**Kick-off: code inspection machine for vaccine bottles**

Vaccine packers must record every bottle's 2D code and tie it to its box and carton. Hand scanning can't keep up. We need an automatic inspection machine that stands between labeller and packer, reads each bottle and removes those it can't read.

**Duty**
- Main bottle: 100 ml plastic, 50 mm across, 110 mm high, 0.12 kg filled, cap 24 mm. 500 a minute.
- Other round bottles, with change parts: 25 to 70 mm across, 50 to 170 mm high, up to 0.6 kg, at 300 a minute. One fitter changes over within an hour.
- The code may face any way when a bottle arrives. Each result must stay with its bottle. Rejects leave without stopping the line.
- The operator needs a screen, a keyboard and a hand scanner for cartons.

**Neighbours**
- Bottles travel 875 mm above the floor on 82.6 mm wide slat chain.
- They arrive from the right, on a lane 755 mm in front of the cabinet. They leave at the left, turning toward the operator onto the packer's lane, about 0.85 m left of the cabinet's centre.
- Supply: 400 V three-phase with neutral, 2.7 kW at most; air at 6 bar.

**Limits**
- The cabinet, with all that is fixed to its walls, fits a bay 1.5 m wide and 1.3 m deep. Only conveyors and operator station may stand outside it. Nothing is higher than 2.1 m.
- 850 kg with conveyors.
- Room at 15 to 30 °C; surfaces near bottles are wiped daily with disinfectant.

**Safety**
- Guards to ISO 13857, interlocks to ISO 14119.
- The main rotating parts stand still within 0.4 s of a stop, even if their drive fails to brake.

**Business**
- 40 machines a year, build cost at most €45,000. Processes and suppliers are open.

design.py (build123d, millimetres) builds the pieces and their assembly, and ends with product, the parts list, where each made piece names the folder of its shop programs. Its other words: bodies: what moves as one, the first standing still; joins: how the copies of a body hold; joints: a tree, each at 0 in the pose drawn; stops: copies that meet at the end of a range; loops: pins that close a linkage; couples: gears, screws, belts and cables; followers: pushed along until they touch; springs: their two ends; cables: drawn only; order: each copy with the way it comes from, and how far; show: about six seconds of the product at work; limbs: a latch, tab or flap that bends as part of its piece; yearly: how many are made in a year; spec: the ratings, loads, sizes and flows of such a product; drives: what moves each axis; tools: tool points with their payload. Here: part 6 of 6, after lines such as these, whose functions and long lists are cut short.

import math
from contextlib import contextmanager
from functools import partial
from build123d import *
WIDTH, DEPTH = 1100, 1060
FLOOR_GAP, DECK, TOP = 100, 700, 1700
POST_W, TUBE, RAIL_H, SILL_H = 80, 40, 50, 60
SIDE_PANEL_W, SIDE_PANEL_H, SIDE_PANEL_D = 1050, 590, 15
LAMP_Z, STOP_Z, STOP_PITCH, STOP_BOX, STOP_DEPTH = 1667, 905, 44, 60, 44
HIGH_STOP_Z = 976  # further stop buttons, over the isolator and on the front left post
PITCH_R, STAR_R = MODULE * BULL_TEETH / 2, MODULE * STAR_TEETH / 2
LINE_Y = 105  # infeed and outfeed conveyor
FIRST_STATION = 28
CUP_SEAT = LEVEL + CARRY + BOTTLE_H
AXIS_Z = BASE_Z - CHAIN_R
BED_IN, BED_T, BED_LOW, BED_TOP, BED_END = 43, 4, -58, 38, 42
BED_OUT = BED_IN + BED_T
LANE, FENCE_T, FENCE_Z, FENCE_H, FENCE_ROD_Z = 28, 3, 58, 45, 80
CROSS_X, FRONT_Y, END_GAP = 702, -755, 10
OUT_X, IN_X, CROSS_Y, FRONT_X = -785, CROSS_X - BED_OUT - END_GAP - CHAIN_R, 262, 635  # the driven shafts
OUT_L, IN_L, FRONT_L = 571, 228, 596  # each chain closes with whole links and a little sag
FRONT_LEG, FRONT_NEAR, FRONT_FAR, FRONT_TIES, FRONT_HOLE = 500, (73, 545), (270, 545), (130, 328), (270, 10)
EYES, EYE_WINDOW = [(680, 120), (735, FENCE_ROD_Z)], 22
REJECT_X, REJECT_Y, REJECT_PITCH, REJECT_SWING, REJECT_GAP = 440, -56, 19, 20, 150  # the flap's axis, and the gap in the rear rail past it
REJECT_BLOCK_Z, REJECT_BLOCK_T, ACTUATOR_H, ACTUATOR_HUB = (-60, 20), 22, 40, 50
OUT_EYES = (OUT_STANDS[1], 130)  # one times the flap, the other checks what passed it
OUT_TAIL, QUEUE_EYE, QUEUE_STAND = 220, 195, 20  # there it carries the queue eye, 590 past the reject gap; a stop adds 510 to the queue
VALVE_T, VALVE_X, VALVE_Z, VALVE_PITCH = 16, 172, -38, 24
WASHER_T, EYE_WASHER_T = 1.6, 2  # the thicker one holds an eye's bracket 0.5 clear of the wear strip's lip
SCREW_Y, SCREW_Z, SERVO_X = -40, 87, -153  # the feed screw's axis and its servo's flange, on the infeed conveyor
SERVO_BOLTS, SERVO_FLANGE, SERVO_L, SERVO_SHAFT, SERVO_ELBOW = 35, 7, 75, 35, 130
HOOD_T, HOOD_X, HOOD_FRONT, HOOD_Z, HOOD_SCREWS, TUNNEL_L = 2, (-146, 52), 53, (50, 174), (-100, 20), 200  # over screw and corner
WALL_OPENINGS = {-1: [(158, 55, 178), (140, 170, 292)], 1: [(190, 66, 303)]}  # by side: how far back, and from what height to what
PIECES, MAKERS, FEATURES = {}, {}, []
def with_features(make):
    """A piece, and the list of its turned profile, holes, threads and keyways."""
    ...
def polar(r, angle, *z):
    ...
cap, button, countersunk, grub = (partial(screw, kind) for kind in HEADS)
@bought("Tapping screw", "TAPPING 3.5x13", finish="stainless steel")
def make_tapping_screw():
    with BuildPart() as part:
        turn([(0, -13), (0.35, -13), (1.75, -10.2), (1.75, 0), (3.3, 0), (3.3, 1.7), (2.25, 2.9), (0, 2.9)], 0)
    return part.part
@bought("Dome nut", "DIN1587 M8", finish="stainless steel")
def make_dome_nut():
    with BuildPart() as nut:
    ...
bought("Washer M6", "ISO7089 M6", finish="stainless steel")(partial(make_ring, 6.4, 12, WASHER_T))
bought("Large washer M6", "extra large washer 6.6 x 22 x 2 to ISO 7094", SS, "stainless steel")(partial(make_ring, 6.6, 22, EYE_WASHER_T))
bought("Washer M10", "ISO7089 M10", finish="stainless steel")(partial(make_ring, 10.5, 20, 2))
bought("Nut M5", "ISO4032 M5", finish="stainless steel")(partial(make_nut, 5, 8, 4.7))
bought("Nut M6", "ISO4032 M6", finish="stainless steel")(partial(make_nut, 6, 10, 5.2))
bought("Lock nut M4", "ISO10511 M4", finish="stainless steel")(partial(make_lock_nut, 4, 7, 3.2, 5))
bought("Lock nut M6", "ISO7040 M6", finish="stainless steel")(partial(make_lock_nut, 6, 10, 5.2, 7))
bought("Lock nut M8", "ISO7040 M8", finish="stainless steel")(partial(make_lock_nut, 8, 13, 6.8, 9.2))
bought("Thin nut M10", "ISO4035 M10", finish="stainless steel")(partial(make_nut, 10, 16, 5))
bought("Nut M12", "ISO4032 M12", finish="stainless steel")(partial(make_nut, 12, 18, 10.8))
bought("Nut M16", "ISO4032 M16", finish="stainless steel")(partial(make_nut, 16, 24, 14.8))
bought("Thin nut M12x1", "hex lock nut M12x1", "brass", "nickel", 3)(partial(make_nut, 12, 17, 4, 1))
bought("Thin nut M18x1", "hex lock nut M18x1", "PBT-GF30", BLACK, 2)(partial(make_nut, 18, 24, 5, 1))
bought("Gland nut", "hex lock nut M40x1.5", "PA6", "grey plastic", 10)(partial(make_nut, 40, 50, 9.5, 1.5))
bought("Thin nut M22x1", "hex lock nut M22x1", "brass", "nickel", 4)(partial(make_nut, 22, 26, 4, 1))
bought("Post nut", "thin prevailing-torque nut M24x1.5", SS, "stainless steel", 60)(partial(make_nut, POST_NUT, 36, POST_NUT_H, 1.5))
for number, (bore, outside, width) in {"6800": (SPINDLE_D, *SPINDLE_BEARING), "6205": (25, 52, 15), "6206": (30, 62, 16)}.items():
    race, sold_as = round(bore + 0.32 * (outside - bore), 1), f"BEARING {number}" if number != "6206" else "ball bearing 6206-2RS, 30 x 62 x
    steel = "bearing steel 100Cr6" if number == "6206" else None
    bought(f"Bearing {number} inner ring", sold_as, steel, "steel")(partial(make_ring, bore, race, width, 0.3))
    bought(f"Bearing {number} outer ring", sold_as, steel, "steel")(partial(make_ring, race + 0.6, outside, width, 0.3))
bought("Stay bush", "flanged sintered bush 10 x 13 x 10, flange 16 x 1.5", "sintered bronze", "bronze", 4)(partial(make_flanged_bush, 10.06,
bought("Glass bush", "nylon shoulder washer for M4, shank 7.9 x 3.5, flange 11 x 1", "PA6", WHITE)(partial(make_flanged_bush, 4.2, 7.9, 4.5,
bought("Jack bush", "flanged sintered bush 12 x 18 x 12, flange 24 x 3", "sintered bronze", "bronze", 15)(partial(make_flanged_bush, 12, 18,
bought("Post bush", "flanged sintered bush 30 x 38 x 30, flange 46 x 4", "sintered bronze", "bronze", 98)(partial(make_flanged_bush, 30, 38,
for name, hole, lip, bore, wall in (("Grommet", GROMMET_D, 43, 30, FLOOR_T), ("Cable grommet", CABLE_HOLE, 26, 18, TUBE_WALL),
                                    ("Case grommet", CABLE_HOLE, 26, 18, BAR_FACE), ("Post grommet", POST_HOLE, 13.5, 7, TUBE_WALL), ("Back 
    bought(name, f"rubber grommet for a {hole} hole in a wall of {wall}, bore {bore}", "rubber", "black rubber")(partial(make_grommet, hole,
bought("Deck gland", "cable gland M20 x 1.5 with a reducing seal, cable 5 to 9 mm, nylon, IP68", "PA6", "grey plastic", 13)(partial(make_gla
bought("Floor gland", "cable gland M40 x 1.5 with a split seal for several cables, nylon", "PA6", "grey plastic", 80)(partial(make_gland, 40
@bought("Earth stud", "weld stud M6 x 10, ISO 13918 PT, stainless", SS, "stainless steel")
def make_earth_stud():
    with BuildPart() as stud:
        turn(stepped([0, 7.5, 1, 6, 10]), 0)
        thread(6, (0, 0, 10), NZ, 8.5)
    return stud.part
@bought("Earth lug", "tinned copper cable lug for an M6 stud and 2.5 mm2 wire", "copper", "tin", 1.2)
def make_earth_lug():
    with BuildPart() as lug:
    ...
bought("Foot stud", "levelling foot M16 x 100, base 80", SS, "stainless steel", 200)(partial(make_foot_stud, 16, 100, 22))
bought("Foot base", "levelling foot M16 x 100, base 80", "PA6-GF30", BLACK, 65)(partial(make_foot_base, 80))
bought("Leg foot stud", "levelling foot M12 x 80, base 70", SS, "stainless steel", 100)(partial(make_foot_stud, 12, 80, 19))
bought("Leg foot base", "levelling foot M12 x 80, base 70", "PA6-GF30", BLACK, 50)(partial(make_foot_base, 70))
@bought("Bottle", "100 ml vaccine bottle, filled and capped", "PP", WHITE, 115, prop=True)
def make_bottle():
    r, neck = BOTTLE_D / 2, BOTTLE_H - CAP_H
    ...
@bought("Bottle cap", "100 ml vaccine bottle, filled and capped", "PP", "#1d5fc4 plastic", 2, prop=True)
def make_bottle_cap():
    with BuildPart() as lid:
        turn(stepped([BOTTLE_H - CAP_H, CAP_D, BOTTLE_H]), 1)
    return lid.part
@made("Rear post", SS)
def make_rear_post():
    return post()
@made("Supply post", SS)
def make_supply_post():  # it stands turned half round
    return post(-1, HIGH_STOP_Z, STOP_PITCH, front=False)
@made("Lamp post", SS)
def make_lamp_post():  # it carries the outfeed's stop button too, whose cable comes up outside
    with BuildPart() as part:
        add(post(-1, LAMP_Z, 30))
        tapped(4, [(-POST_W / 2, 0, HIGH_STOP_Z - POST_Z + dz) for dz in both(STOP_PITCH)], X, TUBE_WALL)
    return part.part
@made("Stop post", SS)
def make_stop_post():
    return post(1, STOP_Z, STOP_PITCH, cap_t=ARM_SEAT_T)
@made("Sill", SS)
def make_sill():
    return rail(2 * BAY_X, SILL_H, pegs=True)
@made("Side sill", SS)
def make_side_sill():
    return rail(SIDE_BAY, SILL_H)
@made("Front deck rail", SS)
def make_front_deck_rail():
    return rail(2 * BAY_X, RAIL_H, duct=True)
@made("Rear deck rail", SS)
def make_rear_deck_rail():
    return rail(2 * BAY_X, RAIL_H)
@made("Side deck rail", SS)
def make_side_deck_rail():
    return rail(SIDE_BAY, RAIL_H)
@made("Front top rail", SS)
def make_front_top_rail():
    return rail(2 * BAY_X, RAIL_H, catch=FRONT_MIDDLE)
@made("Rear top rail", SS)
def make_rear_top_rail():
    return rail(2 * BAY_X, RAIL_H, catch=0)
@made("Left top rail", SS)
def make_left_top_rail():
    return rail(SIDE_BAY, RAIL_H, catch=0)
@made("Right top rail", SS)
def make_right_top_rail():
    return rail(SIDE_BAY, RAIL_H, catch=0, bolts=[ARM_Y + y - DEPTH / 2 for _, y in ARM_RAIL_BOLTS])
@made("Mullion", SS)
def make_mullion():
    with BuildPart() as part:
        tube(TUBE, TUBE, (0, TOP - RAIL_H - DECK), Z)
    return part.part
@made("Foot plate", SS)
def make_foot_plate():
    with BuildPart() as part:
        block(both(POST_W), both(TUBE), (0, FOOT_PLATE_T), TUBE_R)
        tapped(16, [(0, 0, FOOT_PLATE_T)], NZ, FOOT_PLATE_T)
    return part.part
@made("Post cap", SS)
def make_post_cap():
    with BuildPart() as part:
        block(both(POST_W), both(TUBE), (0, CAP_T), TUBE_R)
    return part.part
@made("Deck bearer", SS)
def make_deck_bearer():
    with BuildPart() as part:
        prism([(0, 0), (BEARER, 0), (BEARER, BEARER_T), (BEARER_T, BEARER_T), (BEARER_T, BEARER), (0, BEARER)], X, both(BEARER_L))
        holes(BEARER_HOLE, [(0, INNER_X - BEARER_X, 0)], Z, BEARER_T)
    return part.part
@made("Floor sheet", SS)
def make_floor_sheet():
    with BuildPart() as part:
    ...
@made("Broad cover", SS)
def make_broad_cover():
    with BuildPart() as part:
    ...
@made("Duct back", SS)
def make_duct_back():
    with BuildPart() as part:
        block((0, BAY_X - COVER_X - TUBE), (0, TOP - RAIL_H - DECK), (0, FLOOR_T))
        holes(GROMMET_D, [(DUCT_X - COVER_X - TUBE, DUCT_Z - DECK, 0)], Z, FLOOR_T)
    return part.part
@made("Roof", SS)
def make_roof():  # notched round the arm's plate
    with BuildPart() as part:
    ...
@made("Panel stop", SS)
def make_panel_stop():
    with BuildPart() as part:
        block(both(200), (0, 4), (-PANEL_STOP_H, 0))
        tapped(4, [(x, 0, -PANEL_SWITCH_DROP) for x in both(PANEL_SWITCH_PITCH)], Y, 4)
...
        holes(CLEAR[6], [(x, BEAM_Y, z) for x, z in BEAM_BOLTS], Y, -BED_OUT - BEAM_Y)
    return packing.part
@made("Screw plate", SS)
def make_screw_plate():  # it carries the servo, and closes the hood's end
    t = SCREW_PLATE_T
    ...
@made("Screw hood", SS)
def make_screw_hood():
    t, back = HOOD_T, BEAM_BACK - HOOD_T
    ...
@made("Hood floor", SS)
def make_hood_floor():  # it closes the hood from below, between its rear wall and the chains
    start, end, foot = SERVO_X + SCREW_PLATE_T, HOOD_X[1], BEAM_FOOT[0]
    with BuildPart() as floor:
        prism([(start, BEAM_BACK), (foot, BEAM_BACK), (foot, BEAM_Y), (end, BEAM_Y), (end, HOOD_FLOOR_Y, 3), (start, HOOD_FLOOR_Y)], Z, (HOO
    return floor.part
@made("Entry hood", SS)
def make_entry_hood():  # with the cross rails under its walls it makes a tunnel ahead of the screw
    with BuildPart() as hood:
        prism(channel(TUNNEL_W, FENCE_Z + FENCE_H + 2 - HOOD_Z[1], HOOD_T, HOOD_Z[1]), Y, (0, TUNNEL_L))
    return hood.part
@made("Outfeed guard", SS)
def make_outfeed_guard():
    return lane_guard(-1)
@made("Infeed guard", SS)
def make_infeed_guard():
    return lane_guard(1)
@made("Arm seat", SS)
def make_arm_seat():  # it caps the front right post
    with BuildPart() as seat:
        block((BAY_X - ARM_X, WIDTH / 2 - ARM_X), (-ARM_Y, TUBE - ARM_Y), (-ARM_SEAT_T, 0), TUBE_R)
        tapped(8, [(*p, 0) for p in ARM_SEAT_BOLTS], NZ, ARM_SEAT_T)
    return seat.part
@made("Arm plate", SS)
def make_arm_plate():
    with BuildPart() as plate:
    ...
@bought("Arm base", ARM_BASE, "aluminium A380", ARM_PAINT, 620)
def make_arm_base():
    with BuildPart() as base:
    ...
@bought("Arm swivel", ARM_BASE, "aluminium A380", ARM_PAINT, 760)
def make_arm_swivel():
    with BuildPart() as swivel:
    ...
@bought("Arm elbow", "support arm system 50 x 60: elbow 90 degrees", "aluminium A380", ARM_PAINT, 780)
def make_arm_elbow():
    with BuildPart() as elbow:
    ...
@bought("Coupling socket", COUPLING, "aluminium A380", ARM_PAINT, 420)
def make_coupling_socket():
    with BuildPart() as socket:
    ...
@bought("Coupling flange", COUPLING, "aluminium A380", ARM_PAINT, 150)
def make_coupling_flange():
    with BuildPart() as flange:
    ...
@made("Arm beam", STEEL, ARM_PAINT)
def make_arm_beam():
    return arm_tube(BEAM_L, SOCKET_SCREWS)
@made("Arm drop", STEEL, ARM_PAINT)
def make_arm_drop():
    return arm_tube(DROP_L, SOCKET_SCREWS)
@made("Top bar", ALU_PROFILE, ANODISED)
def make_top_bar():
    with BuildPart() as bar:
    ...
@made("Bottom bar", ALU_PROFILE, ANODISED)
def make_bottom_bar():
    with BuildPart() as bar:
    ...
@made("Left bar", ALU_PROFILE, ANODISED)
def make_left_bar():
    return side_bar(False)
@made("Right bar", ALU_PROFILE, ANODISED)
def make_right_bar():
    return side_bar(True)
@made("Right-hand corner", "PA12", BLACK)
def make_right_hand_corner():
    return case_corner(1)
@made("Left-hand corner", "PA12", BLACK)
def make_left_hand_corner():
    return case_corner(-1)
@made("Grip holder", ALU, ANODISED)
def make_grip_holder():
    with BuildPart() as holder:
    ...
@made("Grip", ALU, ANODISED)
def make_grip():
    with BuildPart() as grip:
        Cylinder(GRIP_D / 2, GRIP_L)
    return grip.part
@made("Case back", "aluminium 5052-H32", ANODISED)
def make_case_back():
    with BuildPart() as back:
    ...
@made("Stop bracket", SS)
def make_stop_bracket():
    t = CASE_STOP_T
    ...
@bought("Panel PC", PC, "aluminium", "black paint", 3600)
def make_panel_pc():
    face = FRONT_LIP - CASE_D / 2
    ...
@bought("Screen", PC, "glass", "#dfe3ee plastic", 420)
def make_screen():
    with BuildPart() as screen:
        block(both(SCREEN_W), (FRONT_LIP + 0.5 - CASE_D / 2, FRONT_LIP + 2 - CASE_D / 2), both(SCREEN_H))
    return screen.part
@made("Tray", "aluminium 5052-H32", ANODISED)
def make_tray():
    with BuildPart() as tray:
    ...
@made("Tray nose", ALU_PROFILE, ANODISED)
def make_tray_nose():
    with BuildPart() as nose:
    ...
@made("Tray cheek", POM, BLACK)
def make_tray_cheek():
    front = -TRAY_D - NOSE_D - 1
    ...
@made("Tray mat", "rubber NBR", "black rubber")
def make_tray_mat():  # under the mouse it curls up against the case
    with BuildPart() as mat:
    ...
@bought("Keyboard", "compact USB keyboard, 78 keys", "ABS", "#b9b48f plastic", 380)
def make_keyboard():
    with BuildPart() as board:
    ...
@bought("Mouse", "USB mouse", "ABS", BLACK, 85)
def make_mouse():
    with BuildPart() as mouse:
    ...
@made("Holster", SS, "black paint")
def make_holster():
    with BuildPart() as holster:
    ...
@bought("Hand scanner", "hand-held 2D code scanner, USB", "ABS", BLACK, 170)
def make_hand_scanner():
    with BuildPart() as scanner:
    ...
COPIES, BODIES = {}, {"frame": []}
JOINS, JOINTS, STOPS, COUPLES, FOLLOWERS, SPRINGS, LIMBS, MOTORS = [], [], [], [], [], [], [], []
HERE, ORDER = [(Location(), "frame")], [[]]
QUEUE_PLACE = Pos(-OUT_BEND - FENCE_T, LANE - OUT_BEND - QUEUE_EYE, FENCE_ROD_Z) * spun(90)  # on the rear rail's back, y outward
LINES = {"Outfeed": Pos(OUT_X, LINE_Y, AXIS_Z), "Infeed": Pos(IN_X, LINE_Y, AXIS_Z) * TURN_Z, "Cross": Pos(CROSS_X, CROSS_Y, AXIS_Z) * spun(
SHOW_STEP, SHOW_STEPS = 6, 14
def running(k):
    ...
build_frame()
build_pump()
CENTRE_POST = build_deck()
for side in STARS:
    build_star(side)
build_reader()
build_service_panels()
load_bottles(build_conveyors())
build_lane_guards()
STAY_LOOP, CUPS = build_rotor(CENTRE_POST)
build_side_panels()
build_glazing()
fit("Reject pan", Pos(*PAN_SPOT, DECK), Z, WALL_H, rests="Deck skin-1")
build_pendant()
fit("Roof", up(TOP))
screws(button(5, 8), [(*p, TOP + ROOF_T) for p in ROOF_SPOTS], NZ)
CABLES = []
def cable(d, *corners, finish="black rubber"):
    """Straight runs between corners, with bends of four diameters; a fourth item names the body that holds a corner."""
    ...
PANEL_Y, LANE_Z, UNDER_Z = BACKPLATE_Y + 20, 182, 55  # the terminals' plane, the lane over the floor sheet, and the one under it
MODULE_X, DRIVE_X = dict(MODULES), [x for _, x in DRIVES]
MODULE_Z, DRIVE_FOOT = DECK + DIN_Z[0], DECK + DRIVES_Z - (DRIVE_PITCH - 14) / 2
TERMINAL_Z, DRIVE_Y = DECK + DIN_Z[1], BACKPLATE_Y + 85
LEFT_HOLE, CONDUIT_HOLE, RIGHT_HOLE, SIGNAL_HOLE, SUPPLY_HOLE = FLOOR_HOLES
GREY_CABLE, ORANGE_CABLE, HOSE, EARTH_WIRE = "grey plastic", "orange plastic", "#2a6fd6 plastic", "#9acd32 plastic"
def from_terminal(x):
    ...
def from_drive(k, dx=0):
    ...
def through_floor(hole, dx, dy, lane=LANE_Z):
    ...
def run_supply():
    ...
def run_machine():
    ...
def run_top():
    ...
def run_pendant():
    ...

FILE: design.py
def run_conveyors():
    def gland(run, side, centres, width, d, beyond=0):
        return tuple((LINES[run] * Pos(centres + 46 + beyond, side * (BED_OUT + 19 + width / 2 + d / 2), -centres - 66)).position)

    left, right, grey = -WIDTH / 2 - 40, WIDTH / 2 + SIDE_PANEL_D + 7, (1, 40, 78, 116)
    cable(9, *from_drive(4), *through_floor(LEFT_HOLE, 0, -7), (left, 70, UNDER_Z), (left - 15, 70, 640), gland("Outfeed", *grey, 75), gland("Outfeed", *grey))
    valve = (OUT_X + VALVE_X, LINE_Y + BED_OUT + 8, AXIS_Z + VALVE_Z - 13.5)
    cable(6, (DRIVE_X[-1] - 25, DRIVE_Y - 35, DRIVE_FOOT), (DRIVE_X[-1] - 25, DRIVE_Y - 35, LANE_Z), *through_floor(LEFT_HOLE, -7, 4), (left, 150, UNDER_Z), (left, valve[1], 600),
          (valve[0] - 18, valve[1], 720), (valve[0] - 18, *valve[1:]), finish=HOSE)
    cable(4, *from_terminal(-150), *through_floor(LEFT_HOLE, 6, 5), (left, 175, UNDER_Z), (left, 175, 715), (valve[0] + 45, valve[1] + 8, 735), (valve[0] + 45, valve[1] + 8, valve[2]), finish=GREY_CABLE)
    actuator, under = (OUT_X + REJECT_X, LINE_Y + REJECT_Y, AXIS_Z + REJECT_BLOCK_Z[0] - ACTUATOR_H / 2), DECK + WALL_OPENINGS[-1][0][1] + 7
    for s in (-1, 1):  # from the valve, under the bed, to both sides of the vane
        x, y = valve[0] + 10 + 8 * s, 145 + 4 * s
        cable(4, (x, *valve[1:]), (x, valve[1], under), (-560, y, under), (-500, y, under), (-475, y, actuator[2]), (actuator[0] + 7 * s, y, actuator[2]),
              (actuator[0] + 7 * s, actuator[1] + 24, actuator[2]), finish=HOSE)
    x, y, z = OUT_X + OUT_EYES[1], LINE_Y + BED_OUT + EYE_WASHER_T + 46, AXIS_Z + FENCE_ROD_Z
    cable(4, *from_terminal(-110), *through_floor(LEFT_HOLE, 0, 11), (left, 200, UNDER_Z), (left, y + 22, 690), (x, y + 22, 780), (x, y + 22, z), (x, y, z), finish=GREY_CABLE)
    eye, lead = (tuple((LINES["Outfeed"] * QUEUE_PLACE * Pos(0, QUEUE_STAND - HOOD_T + d)).position) for d in (46, 70))
    # Two conduits hang under the outfeed: the queue eye's, and the line that tells the next machine to run
    cable(13, *from_terminal(-95), (-380, 400, LANE_Z + 20), *through_floor(CONDUIT_HOLE, 7, -3, LANE_Z + 20), (left + 12, 85, UNDER_Z), (left + 12, 85, 750), (-720, 80, 726), (-865, 10, 742), (*lead[:2], 750), lead, eye)
    cable(13, *from_terminal(-25), (-360, 400, LANE_Z + 20), *through_floor(CONDUIT_HOLE, -7, 3, LANE_Z + 20), (left + 12, 110, UNDER_Z), (left + 12, 110, 752), (-737, 85, 755), (-845, 10, 766), (-845, -250, 766))
    x, y = -(WIDTH + STOP_DEPTH) / 2, TUBE / 2
    cable(5, *from_terminal(-80), *through_floor(LEFT_HOLE, -9, -4), (left, y + 10, UNDER_Z), (left, y + 10, 740), (x, y, 860), (x, y, HIGH_STOP_Z - STOP_BOX / 2), finish=GREY_CABLE)
    cable(8, *from_drive(1), *through_floor(RIGHT_HOLE, 6, 6), (right, 150, UNDER_Z), (right, 150, 750), (760, 95, 750), gland("Cross", *grey, 70), gland("Cross", *grey))
    cable(8, *from_drive(2), *through_floor(RIGHT_HOLE, -6, 5), (right, 110, UNDER_Z), (right, 110, 715), (IN_X, 25, 745), (IN_X, 25, AXIS_Z - 40))
    under, blue = AXIS_Z + BED_LOW - 16, (-1, 30, 63, 100)
    end, lead = gland("Front", *blue), gland("Front", *blue, 40)
    cable(9, *from_drive(3), *through_floor(RIGHT_HOLE, 0, -7), (right, 80, UNDER_Z), (right, 80, 705), (CROSS_X - 60, -60, under - 15), (CROSS_X - 60, -640, under - 15), (CROSS_X + 70, FRONT_Y + 70, under - 30),
          (lead[0] + 15, FRONT_Y - 40, 600), (*lead[:2], 610), lead, end)
    plug = (IN_X - SERVO_X + SERVO_L - 30, LINE_Y - SCREW_Y + SERVO_ELBOW, AXIS_Z + SCREW_Z)
    for s, d, finish in ((-1, 6, ORANGE_CABLE), (1, 5, "green plastic")):
        x, y = plug[0] + 8 * s, 345 + 5 * s
        cable(d, *from_drive(5, 8 * s), *through_floor(SIGNAL_HOLE, 5 * s, 7), (right, 235 + 5 * s, UNDER_Z), (right, 235 + 5 * s, 715), (x, y, 745), (x, y, plug[2]), (x, *plug[1:]), finish=finish)
    for k, (x, z) in enumerate(EYES):
        tail = (CROSS_X - BED_OUT - EYE_WASHER_T - 46, CROSS_Y - x, AXIS_Z + z)
        cable(4, *from_terminal(20 + 15 * k), *through_floor(SIGNAL_HOLE, 6 * k - 8, -4), (right, 200 + 8 * k, UNDER_Z), (right, 200 + 8 * k, 690), (625, -100, 735), (615, tail[1] + 70, 745),
              (tail[0] - 22, tail[1], 800), (tail[0] - 22, *tail[1:]), tail)
    bell = (FRONT_X, FRONT_Y - BED_OUT - 124, AXIS_Z - 16)
    cable(4, *from_terminal(50), *through_floor(SIGNAL_HOLE, 6, -4), (right, 190, UNDER_Z), (right, 190, 680), (632, -80, 728), (632, -600, 745), (608, FRONT_Y - 50, 755),
          (608, FRONT_Y - 125, 783), (*bell[:2], 785), bell)
    edge, leg = FRONT_Y - BED_OUT, FRONT_X + FRONT_LEG  # the same line to the machine before is tied under the front conveyor
    cable(6, *from_terminal(65), *through_floor(SIGNAL_HOLE, 1, -11), (right, 180, UNDER_Z), (right, 180, 670), (640, -80, 720), (640, -600, 736), (700, -730, 735),
          (745, edge, under + 11), (leg - 75, edge, under + 11), (leg - 35, edge - 10, under + 2), (FRONT_X + FRONT_L + 60, edge - 10, under + 2))


run_supply()
run_machine()
run_top()
run_pendant()
run_conveyors()


SCREWED_TOGETHER = ("Jack screw", "Jack nut", "Centre post", "Roller pin", "Head tube", "Track plate", "Drive plate", "Post guide")

def copies(name):
    """A piece at each of its places; the threads of units, and of made pieces that screw together, go into the list of pieces."""
    piece, features = with_features(MAKERS[name])
    threads = [{"male": f["kind"] == "thread", "d": f["d"], "pitch": f["pitch"], "from": list(f["at"]), "to": list(Vector(f["at"]) + Vector(f["along"]) * f["depth"])}
               for f in features if f["kind"] in ("thread", "tapped")]
    if threads and (name in SCREWED_TOGETHER or not PIECES[name].get("bought", "ISO").startswith(("ISO", "DIN"))):
        PIECES[name]["threads"] = threads
    return [place * piece for place in COPIES[name]]


if __name__ == "__main__":
    assembly = Compound(children=[
        *copies("Floor sheet"),  # Floor sheet
        *copies("Earth stud"),  # Earth stud
        *copies("Earth lug"),  # Earth lug
        *copies("Lock nut M6"),  # Lock nut M6
        *copies("Sill"),  # Sill
        *copies("Side sill"),  # Side sill
        *copies("Lamp post"),  # Lamp post
        *copies("Post cap"),  # Post cap
        *copies("Foot plate"),  # Foot plate
        *copies("Foot stud"),  # Foot stud
        *copies("Foot base"),  # Foot base
        *copies("Nut M16"),  # Nut M16
        *copies("Stop post"),  # Stop post
        *copies("Rear post"),  # Rear post
        *copies("Supply post"),  # Supply post
        *copies("Front deck rail"),  # Front deck rail
        *copies("Front top rail"),  # Front top rail
        *copies("Panel stop"),  # Panel stop
        *copies("Rear deck rail"),  # Rear deck rail
        *copies("Rear top rail"),  # Rear top rail
        *copies("Side deck rail"),  # Side deck rail
        *copies("Left top rail"),  # Left top rail
        *copies("Deck bearer"),  # Deck bearer
        *copies("Panel boss"),  # Panel boss
        *copies("Right top rail"),  # Right top rail
        *copies("Cable grommet"),  # Cable grommet
        *copies("Mullion"),  # Mullion
        *copies("Duct back"),  # Duct back
        *copies("Broad cover"),  # Broad cover
        *copies("Arm seat"),  # Arm seat
        *copies("Hinge leaf"),  # Hinge leaf
        *copies("Pane clamp"),  # Pane clamp
        *copies("Floor gland"),  # Floor gland
        *copies("Gland nut"),  # Gland nut
        *copies("Grommet"),  # Grommet
        *copies("Post grommet"),  # Post grommet
        *copies("Vacuum pump"),  # Vacuum pump
        *copies("Cap screw M6x10"),  # Cap screw M6x10
        *copies("Deck plate"),  # Deck plate
        *copies("Deck skin"),  # Deck skin
        *copies("Deck gland"),  # Deck gland
        *copies("Collar post"),  # Collar post
        *copies("Reader post"),  # Reader post
        *copies("Cap screw M8x30"),  # Cap screw M8x30
        *copies("Main housing"),  # Main housing
        *copies("Cap screw M10x35"),  # Cap screw M10x35
        *copies("Taper bearing cup"),  # Taper bearing cup
        *copies("Taper bearing cone"),  # Taper bearing cone
        *copies("Shaft seal"),  # Shaft seal
        *copies("Lower shaft seal"),  # Lower shaft seal
        *copies("Main shaft"),  # Main shaft
        *copies("Post bush"),  # Post bush
        *copies("Key 14x28"),  # Key 14x28
        *copies("Gear spacer"),  # Gear spacer
        *copies("Bull gear"),  # Bull gear
        *copies("Shaft nut"),  # Shaft nut
        *copies("Cap screw M8x16"),  # Cap screw M8x16
        *copies("Star housing"),  # Star housing
        *copies("Bearing 6206 inner ring"),  # Bearing 6206 inner ring
        *copies("Bearing 6206 outer ring"),  # Bearing 6206 outer ring
        *copies("Star shaft"),  # Star shaft
        *copies("Key 8x40"),  # Key 8x40
        *copies("Torque limiter"),  # Torque limiter
        *copies("Star gear"),  # Star gear
        *copies("Clamp ring"),  # Clamp ring
        *copies("Cap screw M6x40"),  # Cap screw M6x40
        *copies("Set screw M6x8"),  # Set screw M6x8
        *copies("Drive dowel"),  # Drive dowel
        *copies("Drive pillar"),  # Drive pillar
        *copies("Drive plate"),  # Drive plate
        *copies("Reducer case"),  # Reducer case
        *copies("Main motor"),  # Main motor
        *copies("Reducer output"),  # Reducer output
        *copies("Main motor rotor"),  # Main motor rotor
        *copies("Cap screw M8x25"),  # Cap screw M8x25
        *copies("Encoder body"),  # Encoder body
        *copies("Encoder hub"),  # Encoder hub
        *copies("Set screw M4x4"),  # Set screw M4x4
        *copies("Cap screw M4x10"),  # Cap screw M4x10
        *copies("Key 8x36"),  # Key 8x36
        *copies("Pinion"),  # Pinion
        *copies("End washer"),  # End washer
        *copies("Cap screw M8x20"),  # Cap screw M8x20
        *copies("Post guide"),  # Post guide
        *copies("Cap screw M6x25"),  # Cap screw M6x25
        *copies("Proximity sensor"),  # Proximity sensor
        *copies("Thin nut M12x1"),  # Thin nut M12x1
        *copies("Jack rod"),  # Jack rod
        *copies("Cap screw M12x150"),  # Cap screw M12x150
        *copies("Centre post"),  # Centre post
        *copies("Dog screw"),  # Dog screw
        *copies("Thin nut M10"),  # Thin nut M10
        *copies("Jack arm"),  # Jack arm
        *copies("Jack nut"),  # Jack nut
        *copies("Post nut"),  # Post nut
        *copies("Jack screw"),  # Jack screw
        *copies("Thrust bearing seat"),  # Thrust bearing seat
        *copies("Thrust bearing washer"),  # Thrust bearing washer
        *copies("Jack bridge"),  # Jack bridge
        *copies("Jack bush"),  # Jack bush
        *copies("Height drive"),  # Height drive
        *copies("Height drive hub"),  # Height drive hub
        *copies("Set screw M5x6"),  # Set screw M5x6
        *copies("Backplate"),  # Backplate
        *copies("Mounting rail"),  # Mounting rail
        *copies("Button screw M4x6"),  # Button screw M4x6
        *copies("Main breaker"),  # Main breaker
        *copies("Drive breakers"),  # Drive breakers
        *copies("Contactor"),  # Contactor
        *copies("Power supply"),  # Power supply
        *copies("Safety relay"),  # Safety relay
        *copies("PLC"),  # PLC
        *copies("Ethernet switch"),  # Ethernet switch
        *copies("Terminal row"),  # Terminal row
        *copies("Turret inverter"),  # Turret inverter
        *copies("Conveyor inverter"),  # Conveyor inverter
        *copies("Servo drive"),  # Servo drive
        *copies("Braking resistor"),  # Braking resistor
        *copies("Air service unit"),  # Air service unit
        *copies("Button screw M4x8"),  # Button screw M4x8
        *copies("Collar band"),  # Collar band
        *copies("Grease nipple"),  # Grease nipple
        *copies("Key 10x28"),  # Key 10x28
        *copies("Stay disc"),  # Stay disc
        *copies("Stay hub"),  # Stay hub
        *copies("Stay plug"),  # Stay plug
        *copies("Stay tube"),  # Stay tube
        *copies("Stay bush"),  # Stay bush
        *copies("Countersunk screw M6x16"),  # Countersunk screw M6x16
        *copies("Set screw M8x10"),  # Set screw M8x10
        *copies("Washer M10"),  # Washer M10
        *copies("Cap screw M10x25"),  # Cap screw M10x25
        *copies("Set screw M12x16"),  # Set screw M12x16
        *copies("Apron"),  # Apron
        *copies("Button screw M6x12"),  # Button screw M6x12
        *copies("Outfeed stand plate"),  # Outfeed stand plate
        *copies("Guide post"),  # Guide post
        *copies("Dead plate pin"),  # Dead plate pin
        *copies("Outfeed dead plate"),  # Outfeed dead plate
        *copies("Cap screw M4x16"),  # Cap screw M4x16
        *copies("Outfeed guide"),  # Outfeed guide
        *copies("Dome nut"),  # Dome nut
        *copies("Key 8x32"),  # Key 8x32
        *copies("Star hub"),  # Star hub
        *copies("Star plate"),  # Star plate
        *copies("Star spacer"),  # Star spacer
        *copies("Cap screw M6x90"),  # Cap screw M6x90
        *copies("Infeed stand plate"),  # Infeed stand plate
        *copies("Infeed dead plate"),  # Infeed dead plate
        *copies("Infeed guide"),  # Infeed guide
        *copies("Cross clamp"),  # Cross clamp
        *copies("Cap screw M5x10"),  # Cap screw M5x10
        *copies("Reader rod"),  # Reader rod
        *copies("Reader plate"),  # Reader plate
        *copies("Code reader"),  # Code reader
        *copies("Button screw M4x10"),  # Button screw M4x10
        *copies("Panel switch"),  # Panel switch
        *copies("Cap screw M4x12"),  # Cap screw M4x12
        *copies("Service panel"),  # Service panel
        *copies("Panel magnet"),  # Panel magnet
        *copies("Cap screw M4x6"),  # Cap screw M4x6
        *copies("Latch"),  # Latch
        *copies("Thin nut M22x1"),  # Thin nut M22x1
        *copies("Latch tongue"),  # Latch tongue
        *copies("Button screw M5x10"),  # Button screw M5x10
        *copies("Outfeed motor plate"),  # Outfeed motor plate
        *copies("Grey gearmotor"),  # Grey gearmotor
        *copies("Grey gearmotor output"),  # Grey gearmotor output
        *copies("Countersunk screw M6x12"),  # Countersunk screw M6x12
        *copies("Short return strip"),  # Short return strip
        *copies("Countersunk screw M4x16"),  # Countersunk screw M4x16
        *copies("Stepped conveyor shaft"),  # Stepped conveyor shaft
        *copies("Key 6x28"),  # Key 6x28
        *copies("Set screw M5x5"),  # Set screw M5x5
        *copies("Key 5x28"),  # Key 5x28
        *copies("Sprocket"),  # Sprocket
        *copies("Set screw M5x10"),  # Set screw M5x10
        *copies("Bed spacer"),  # Bed spacer
        *copies("Chain idler"),  # Chain idler
        *copies("Outfeed bearing plate"),  # Outfeed bearing plate
        *copies("Bearing flange"),  # Bearing flange
        *copies("Bearing insert"),  # Bearing insert
        *copies("Button screw M6x16"),  # Button screw M6x16
        *copies("Nut M6"),  # Nut M6
        *copies("Outfeed strip"),  # Outfeed strip
        *copies("Outfeed chain"),  # Outfeed chain
        *copies("Saddle"),  # Saddle
        *copies("Conveyor stand"),  # Conveyor stand
        *copies("Reject bracket"),  # Reject bracket
        *copies("Reject actuator"),  # Reject actuator
        *copies("Reject actuator output"),  # Reject actuator output
        *copies("Cap screw M4x55"),  # Cap screw M4x55
        *copies("Reject shaft"),  # Reject shaft
        *copies("Reject flap"),  # Reject flap
        *copies("Set screw M4x5"),  # Set screw M4x5
        *copies("Washer M6"),  # Washer M6
        *copies("Button screw M6x35"),  # Button screw M6x35
        *copies("Reject valve"),  # Reject valve
        *copies("Cap screw M4x20"),  # Cap screw M4x20
        *copies("Outfeed front rail"),  # Outfeed front rail
        *copies("Long rail rod"),  # Long rail rod
        *copies("Rail upright"),  # Rail upright
        *copies("Short rail rod"),  # Short rail rod
        *copies("Button screw M6x20"),  # Button screw M6x20
        *copies("Outfeed rear rail"),  # Outfeed rear rail
        *copies("Queue eye bracket"),  # Queue eye bracket
        *copies("Thin nut M18x1"),  # Thin nut M18x1
        *copies("Photo eye"),  # Photo eye
        *copies("Stripper rail"),  # Stripper rail
        *copies("Large washer M6"),  # Large washer M6
        *copies("Low eye bracket"),  # Low eye bracket
        *copies("Button screw M4x5"),  # Button screw M4x5
        *copies("Infeed motor plate"),  # Infeed motor plate
        *copies("In-line gearmotor"),  # In-line gearmotor
        *copies("In-line gearmotor output"),  # In-line gearmotor output
        *copies("Conveyor shaft"),  # Conveyor shaft
        *copies("Infeed bearing plate"),  # Infeed bearing plate
        *copies("Infeed strip"),  # Infeed strip
        *copies("Infeed chain"),  # Infeed chain
        *copies("Infeed rail"),  # Infeed rail
        *copies("Button screw M6x25"),  # Button screw M6x25
        *copies("Screw block"),  # Screw block
        *copies("Screw beam"),  # Screw beam
        *copies("Screw plate"),  # Screw plate
        *copies("Hood floor"),  # Hood floor
        *copies("Screw servo"),  # Screw servo
        *copies("Screw servo shaft"),  # Screw servo shaft
        *copies("Cap screw M5x12"),  # Cap screw M5x12
        *copies("Key 5x20"),  # Key 5x20
        *copies("Screw coupling"),  # Screw coupling
        *copies("Screw core"),  # Screw core
        *copies("Feed screw"),  # Feed screw
        *copies("Screw pin"),  # Screw pin
        *copies("Screw bearing"),  # Screw bearing
        *copies("Button screw M5x25"),  # Button screw M5x25
        *copies("Button screw M6x45"),  # Button screw M6x45
        *copies("Cap screw M10x45"),  # Cap screw M10x45
        *copies("Cross motor plate"),  # Cross motor plate
        *copies("Long return strip"),  # Long return strip
        *copies("Cross bearing plate"),  # Cross bearing plate
        *copies("Notched cross strip"),  # Notched cross strip
        *copies("Cross strip"),  # Cross strip
        *copies("Cross chain"),  # Cross chain
        *copies("Leg saddle"),  # Leg saddle
        *copies("Leg"),  # Leg
        *copies("Leg plate"),  # Leg plate
        *copies("Leg foot stud"),  # Leg foot stud
        *copies("Leg foot base"),  # Leg foot base
        *copies("Nut M12"),  # Nut M12
        *copies("Transfer plate"),  # Transfer plate
        *copies("Cross rail"),  # Cross rail
        *copies("Tall eye bracket"),  # Tall eye bracket
        *copies("Front motor plate"),  # Front motor plate
        *copies("Blue gearmotor"),  # Blue gearmotor
        *copies("Blue gearmotor output"),  # Blue gearmotor output
        *copies("Encoder bell"),  # Encoder bell
        *copies("Bell encoder"),  # Bell encoder
        *copies("Front bearing plate"),  # Front bearing plate
        *copies("Front strip"),  # Front strip
        *copies("Notched front strip"),  # Notched front strip
        *copies("Front chain"),  # Front chain
        *copies("Foot bar"),  # Foot bar
        *copies("End guard"),  # End guard
        *copies("Near rail bar"),  # Near rail bar
        *copies("Slotted upright"),  # Slotted upright
        *copies("Near rail facing"),  # Near rail facing
        *copies("Far rail bar"),  # Far rail bar
        *copies("Far rail facing"),  # Far rail facing
        *copies("Cleat"),  # Cleat
        *copies("Button screw M6x8"),  # Button screw M6x8
        *copies("Tie cleat"),  # Tie cleat
        *copies("Button screw M6x10"),  # Button screw M6x10
        *copies("Bottle"),  # Bottle
        *copies("Bottle cap"),  # Bottle cap
        *copies("Screw hood"),  # Screw hood
        *copies("Entry hood"),  # Entry hood
        *copies("Outfeed guard"),  # Outfeed guard
        *copies("Button screw M5x8"),  # Button screw M5x8
        *copies("Infeed guard"),  # Infeed guard
        *copies("Key 10x40"),  # Key 10x40
        *copies("Rotor hub"),  # Rotor hub
        *copies("Bearing 6205 inner ring"),  # Bearing 6205 inner ring
        *copies("Bearing 6205 outer ring"),  # Bearing 6205 outer ring
        *copies("Bearing spacer"),  # Bearing spacer
        *copies("Rotor disc"),  # Rotor disc
        *copies("Drive sleeve"),  # Drive sleeve
        *copies("Cap screw M6x45"),  # Cap screw M6x45
        *copies("Stay rod"),  # Stay rod
        *copies("Cap screw M6x30"),  # Cap screw M6x30
        *copies("Drum post"),  # Drum post
        *copies("Leaf post"),  # Leaf post
        *copies("Head guide"),  # Head guide
        *copies("Head bush"),  # Head bush
        *copies("Cap screw M5x20"),  # Cap screw M5x20
        *copies("Head fork"),  # Head fork
        *copies("Cap screw M6x35"),  # Cap screw M6x35
        *copies("Head tube"),  # Head tube
        *copies("Head spring"),  # Head spring
        *copies("Bearing 6800 inner ring"),  # Bearing 6800 inner ring
        *copies("Bearing 6800 outer ring"),  # Bearing 6800 outer ring
        *copies("Spindle"),  # Spindle
        *copies("Cup nipple"),  # Cup nipple
        *copies("Suction cup"),  # Suction cup
        *copies("Cap cup"),  # Cap cup
        *copies("Head circlip"),  # Head circlip
        *copies("Spin wheel"),  # Spin wheel
        *copies("Union stem"),  # Union stem
        *copies("Union elbow"),  # Union elbow
        *copies("Head spring 12 in"),  # Head spring 12 in
        *copies("Head spring 26 in"),  # Head spring 26 in
        *copies("Head spring 15 in"),  # Head spring 15 in
        *copies("Key 6x16"),  # Key 6x16
        *copies("Cam carrier"),  # Cam carrier
        *copies("Track post"),  # Track post
        *copies("Ring cam"),  # Ring cam
        *copies("Cap screw M6x20"),  # Cap screw M6x20
        *copies("Roller pin"),  # Roller pin
        *copies("Follower stud"),  # Follower stud
        *copies("Follower ring"),  # Follower ring
        *copies("Track plate"),  # Track plate
        *copies("Spin track"),  # Spin track
        *copies("Feed fitting"),  # Feed fitting
        *copies("Valve seat"),  # Valve seat
        *copies("Countersunk screw M6x30"),  # Countersunk screw M6x30
        *copies("Port disc"),  # Port disc
        *copies("Port fitting"),  # Port fitting
        *copies("Valve leaf"),  # Valve leaf
        *copies("Drum"),  # Drum
        *copies("Drum lid"),  # Drum lid
        *copies("Left panel"),  # Left panel
        *copies("Outlet filter"),  # Outlet filter
        *copies("Button screw M4x16"),  # Button screw M4x16
        *copies("Lock nut M4"),  # Lock nut M4
        *copies("Right panel"),  # Right panel
        *copies("Filter fan"),  # Filter fan
        *copies("Door switch"),  # Door switch
        *copies("Hinge clamp"),  # Hinge clamp
        *copies("Hinge pin"),  # Hinge pin
        *copies("Front door"),  # Front door
        *copies("Button screw M5x16"),  # Button screw M5x16
        *copies("Strike clip"),  # Strike clip
        *copies("Door actuator"),  # Door actuator
        *copies("Glass bush"),  # Glass bush
        *copies("Bow handle"),  # Bow handle
        *copies("Rear door"),  # Rear door
        *copies("Side pane"),  # Side pane
        *copies("Side door"),  # Side door
        *copies("Lane door"),  # Lane door
        *copies("Lamp foot"),  # Lamp foot
        *copies("Green lamp"),  # Green lamp
        *copies("Amber lamp"),  # Amber lamp
        *copies("Red lamp"),  # Red lamp
        *copies("Stop box"),  # Stop box
        *copies("Stop button"),  # Stop button
        *copies("Cap screw M4x8"),  # Cap screw M4x8
        *copies("Isolator box"),  # Isolator box
        *copies("Isolator"),  # Isolator
        *copies("Reject pan"),  # Reject pan
        *copies("Arm plate"),  # Arm plate
        *copies("Countersunk screw M8x25"),  # Countersunk screw M8x25
        *copies("Countersunk screw M8x70"),  # Countersunk screw M8x70
        *copies("Lock nut M8"),  # Lock nut M8
        *copies("Arm base"),  # Arm base
        *copies("Arm swivel"),  # Arm swivel
        *copies("Arm beam"),  # Arm beam
        *copies("Arm elbow"),  # Arm elbow
        *copies("Countersunk screw M5x12"),  # Countersunk screw M5x12
        *copies("Arm drop"),  # Arm drop
        *copies("Coupling socket"),  # Coupling socket
        *copies("Coupling flange"),  # Coupling flange
        *copies("Top bar"),  # Top bar
        *copies("Case grommet"),  # Case grommet
        *copies("Left-hand corner"),  # Left-hand corner
        *copies("Right-hand corner"),  # Right-hand corner
        *copies("Left bar"),  # Left bar
        *copies("Right bar"),  # Right bar
        *copies("Bottom bar"),  # Bottom bar
        *copies("Grip holder"),  # Grip holder
        *copies("Cap screw M6x12"),  # Cap screw M6x12
        *copies("Grip"),  # Grip
        *copies("Tray"),  # Tray
        *copies("Button screw M5x12"),  # Button screw M5x12
        *copies("Nut M5"),  # Nut M5
        *copies("Tray nose"),  # Tray nose
        *copies("Tray cheek"),  # Tray cheek
        *copies("Button screw M4x20"),  # Button screw M4x20
        *copies("Tray mat"),  # Tray mat
        *copies("Holster"),  # Holster
        *copies("Panel PC"),  # Panel PC
        *copies("Screen"),  # Screen
        *copies("Case back"),  # Case back
        *copies("Back grommet"),  # Back grommet
        *copies("Stop bracket"),  # Stop bracket
        *copies("Tapping screw"),  # Tapping screw
        *copies("Keyboard"),  # Keyboard
        *copies("Mouse"),  # Mouse
        *copies("Hand scanner"),  # Hand scanner
        *copies("Roof"),  # Roof
    ])

product = {
    "name": "Rotary bottle code-reading machine",
    "yearly": 40,
    "pieces": {name: PIECES[name] for name in COPIES},
    "bodies": BODIES,
    "joins": JOINS,
    "joints": JOINTS,
    "stops": STOPS,
    "loops": [STAY_LOOP],
    "couples": COUPLES,
    "followers": FOLLOWERS,
    "springs": SPRINGS,
    "limbs": LIMBS,
    "drives": MOTORS,
    "tools": [{"on": CUPS[0], "at": [*about(TURRET, [polar(PITCH_R, FIRST_STATION)])[0], DECK + CUP_SEAT], "payload_kg": 0.6}],  # a filled 500 ml bottle
    # Supply: 400 V, 3 phases and neutral, 16 A, through the isolator on the rear post and the main breaker.
    #   Earth: 10 mm2 to a 16 mm2 earth terminal, whose foot bonds rail and backplate; from there to a stud on the frame and on each panel, and in each motor cable.
    #   400 V, 10 A, behind two contactors: turret inverter (2.6 A), with its braking resistor, to the main motor (1.9 A); four inverters (1.5 A) to the conveyor motors (0.35 to 0.6 A).
    #   230 V, 6 A, behind the contactors: the servo drive (5.8 A peak), with a power and an encoder cable to the screw's servo.
    #   230 V, 6 A, always on: the power supply, and the filter fan (0.1 A).
    #   230 V, 6 A, by a relay on a PLC output: the vacuum pump (3.9 A). It runs on at a stop, so that the heads keep their bottles.
    #   24 V, 10 A, from the power supply, by the terminal row: the computer (1.9 A), through duct and arm, with scanner, keyboard and mouse on its USB;
    #   PLC, Ethernet switch, reader (0.25 A), the servo drive's logic (0.5 A), lamp and reject valve (PLC outputs, 0.13 A each),
    #   turret and conveyor encoders (fast counters), home and clutch sensors;
    #   the main motor's brake (1 A), through the turret inverter's relay and a contact of each contactor;
    #   the height drive (2.4 A), through a contact of each contactor. It is set from the screen, and keeps a height for each bottle.
    #   Drive bus: from the PLC through the six drives on the panel, and to the height drive. The turret's encoder also goes to the screw's drive, which follows it 12 : 1;
    #   its absolute encoder keeps the phase while the power is off, and its torque is limited to 1 N m when running.
    #   The queue eye stops turret and screw, and then the outfeed chain. A run signal (a PLC output and input each) goes to the machines before and after.
    #   Ethernet: reader, computer, PLC and the plant's network, each to the switch.
    #   Four stop buttons (pendant, infeed, outfeed, rear), four door switches and two panel switches in series go to the safety relay. At once it ramps all drives down in step, in 0.15 s,
    #   and vents the air; after 0.2 s it drops both contactors, and the brake falls in. The brake alone stops the turret in 0.15 s too.
    #   Air: 6 bar, through the service unit to the reject valve and its actuator.
    #   Vacuum: -0.55 bar, from the pump up the centre post to the valve seat, and through port disc, hose, union and spindle to each cup.
    "cables": CABLES,
    "order": ORDER[0],
    "show": [{"move": {"jack": 5400}, "seconds": 0.7}, {"move": {"jack": 0}, "seconds": 0.7},
             {"move": {"rejector": REJECT_SWING}, "seconds": 0.2}, {"move": {"rejector": 0}, "seconds": 0.2},
             *({"move": running(k + 1), "seconds": 0.23, "steady": True} for k in range(SHOW_STEPS)),
             {"move": {"pendant": -45, "arm": 10}, "seconds": 1}],
    "spec": {"grams": 720000,
             "volts": 400, "watts": 2700},
}
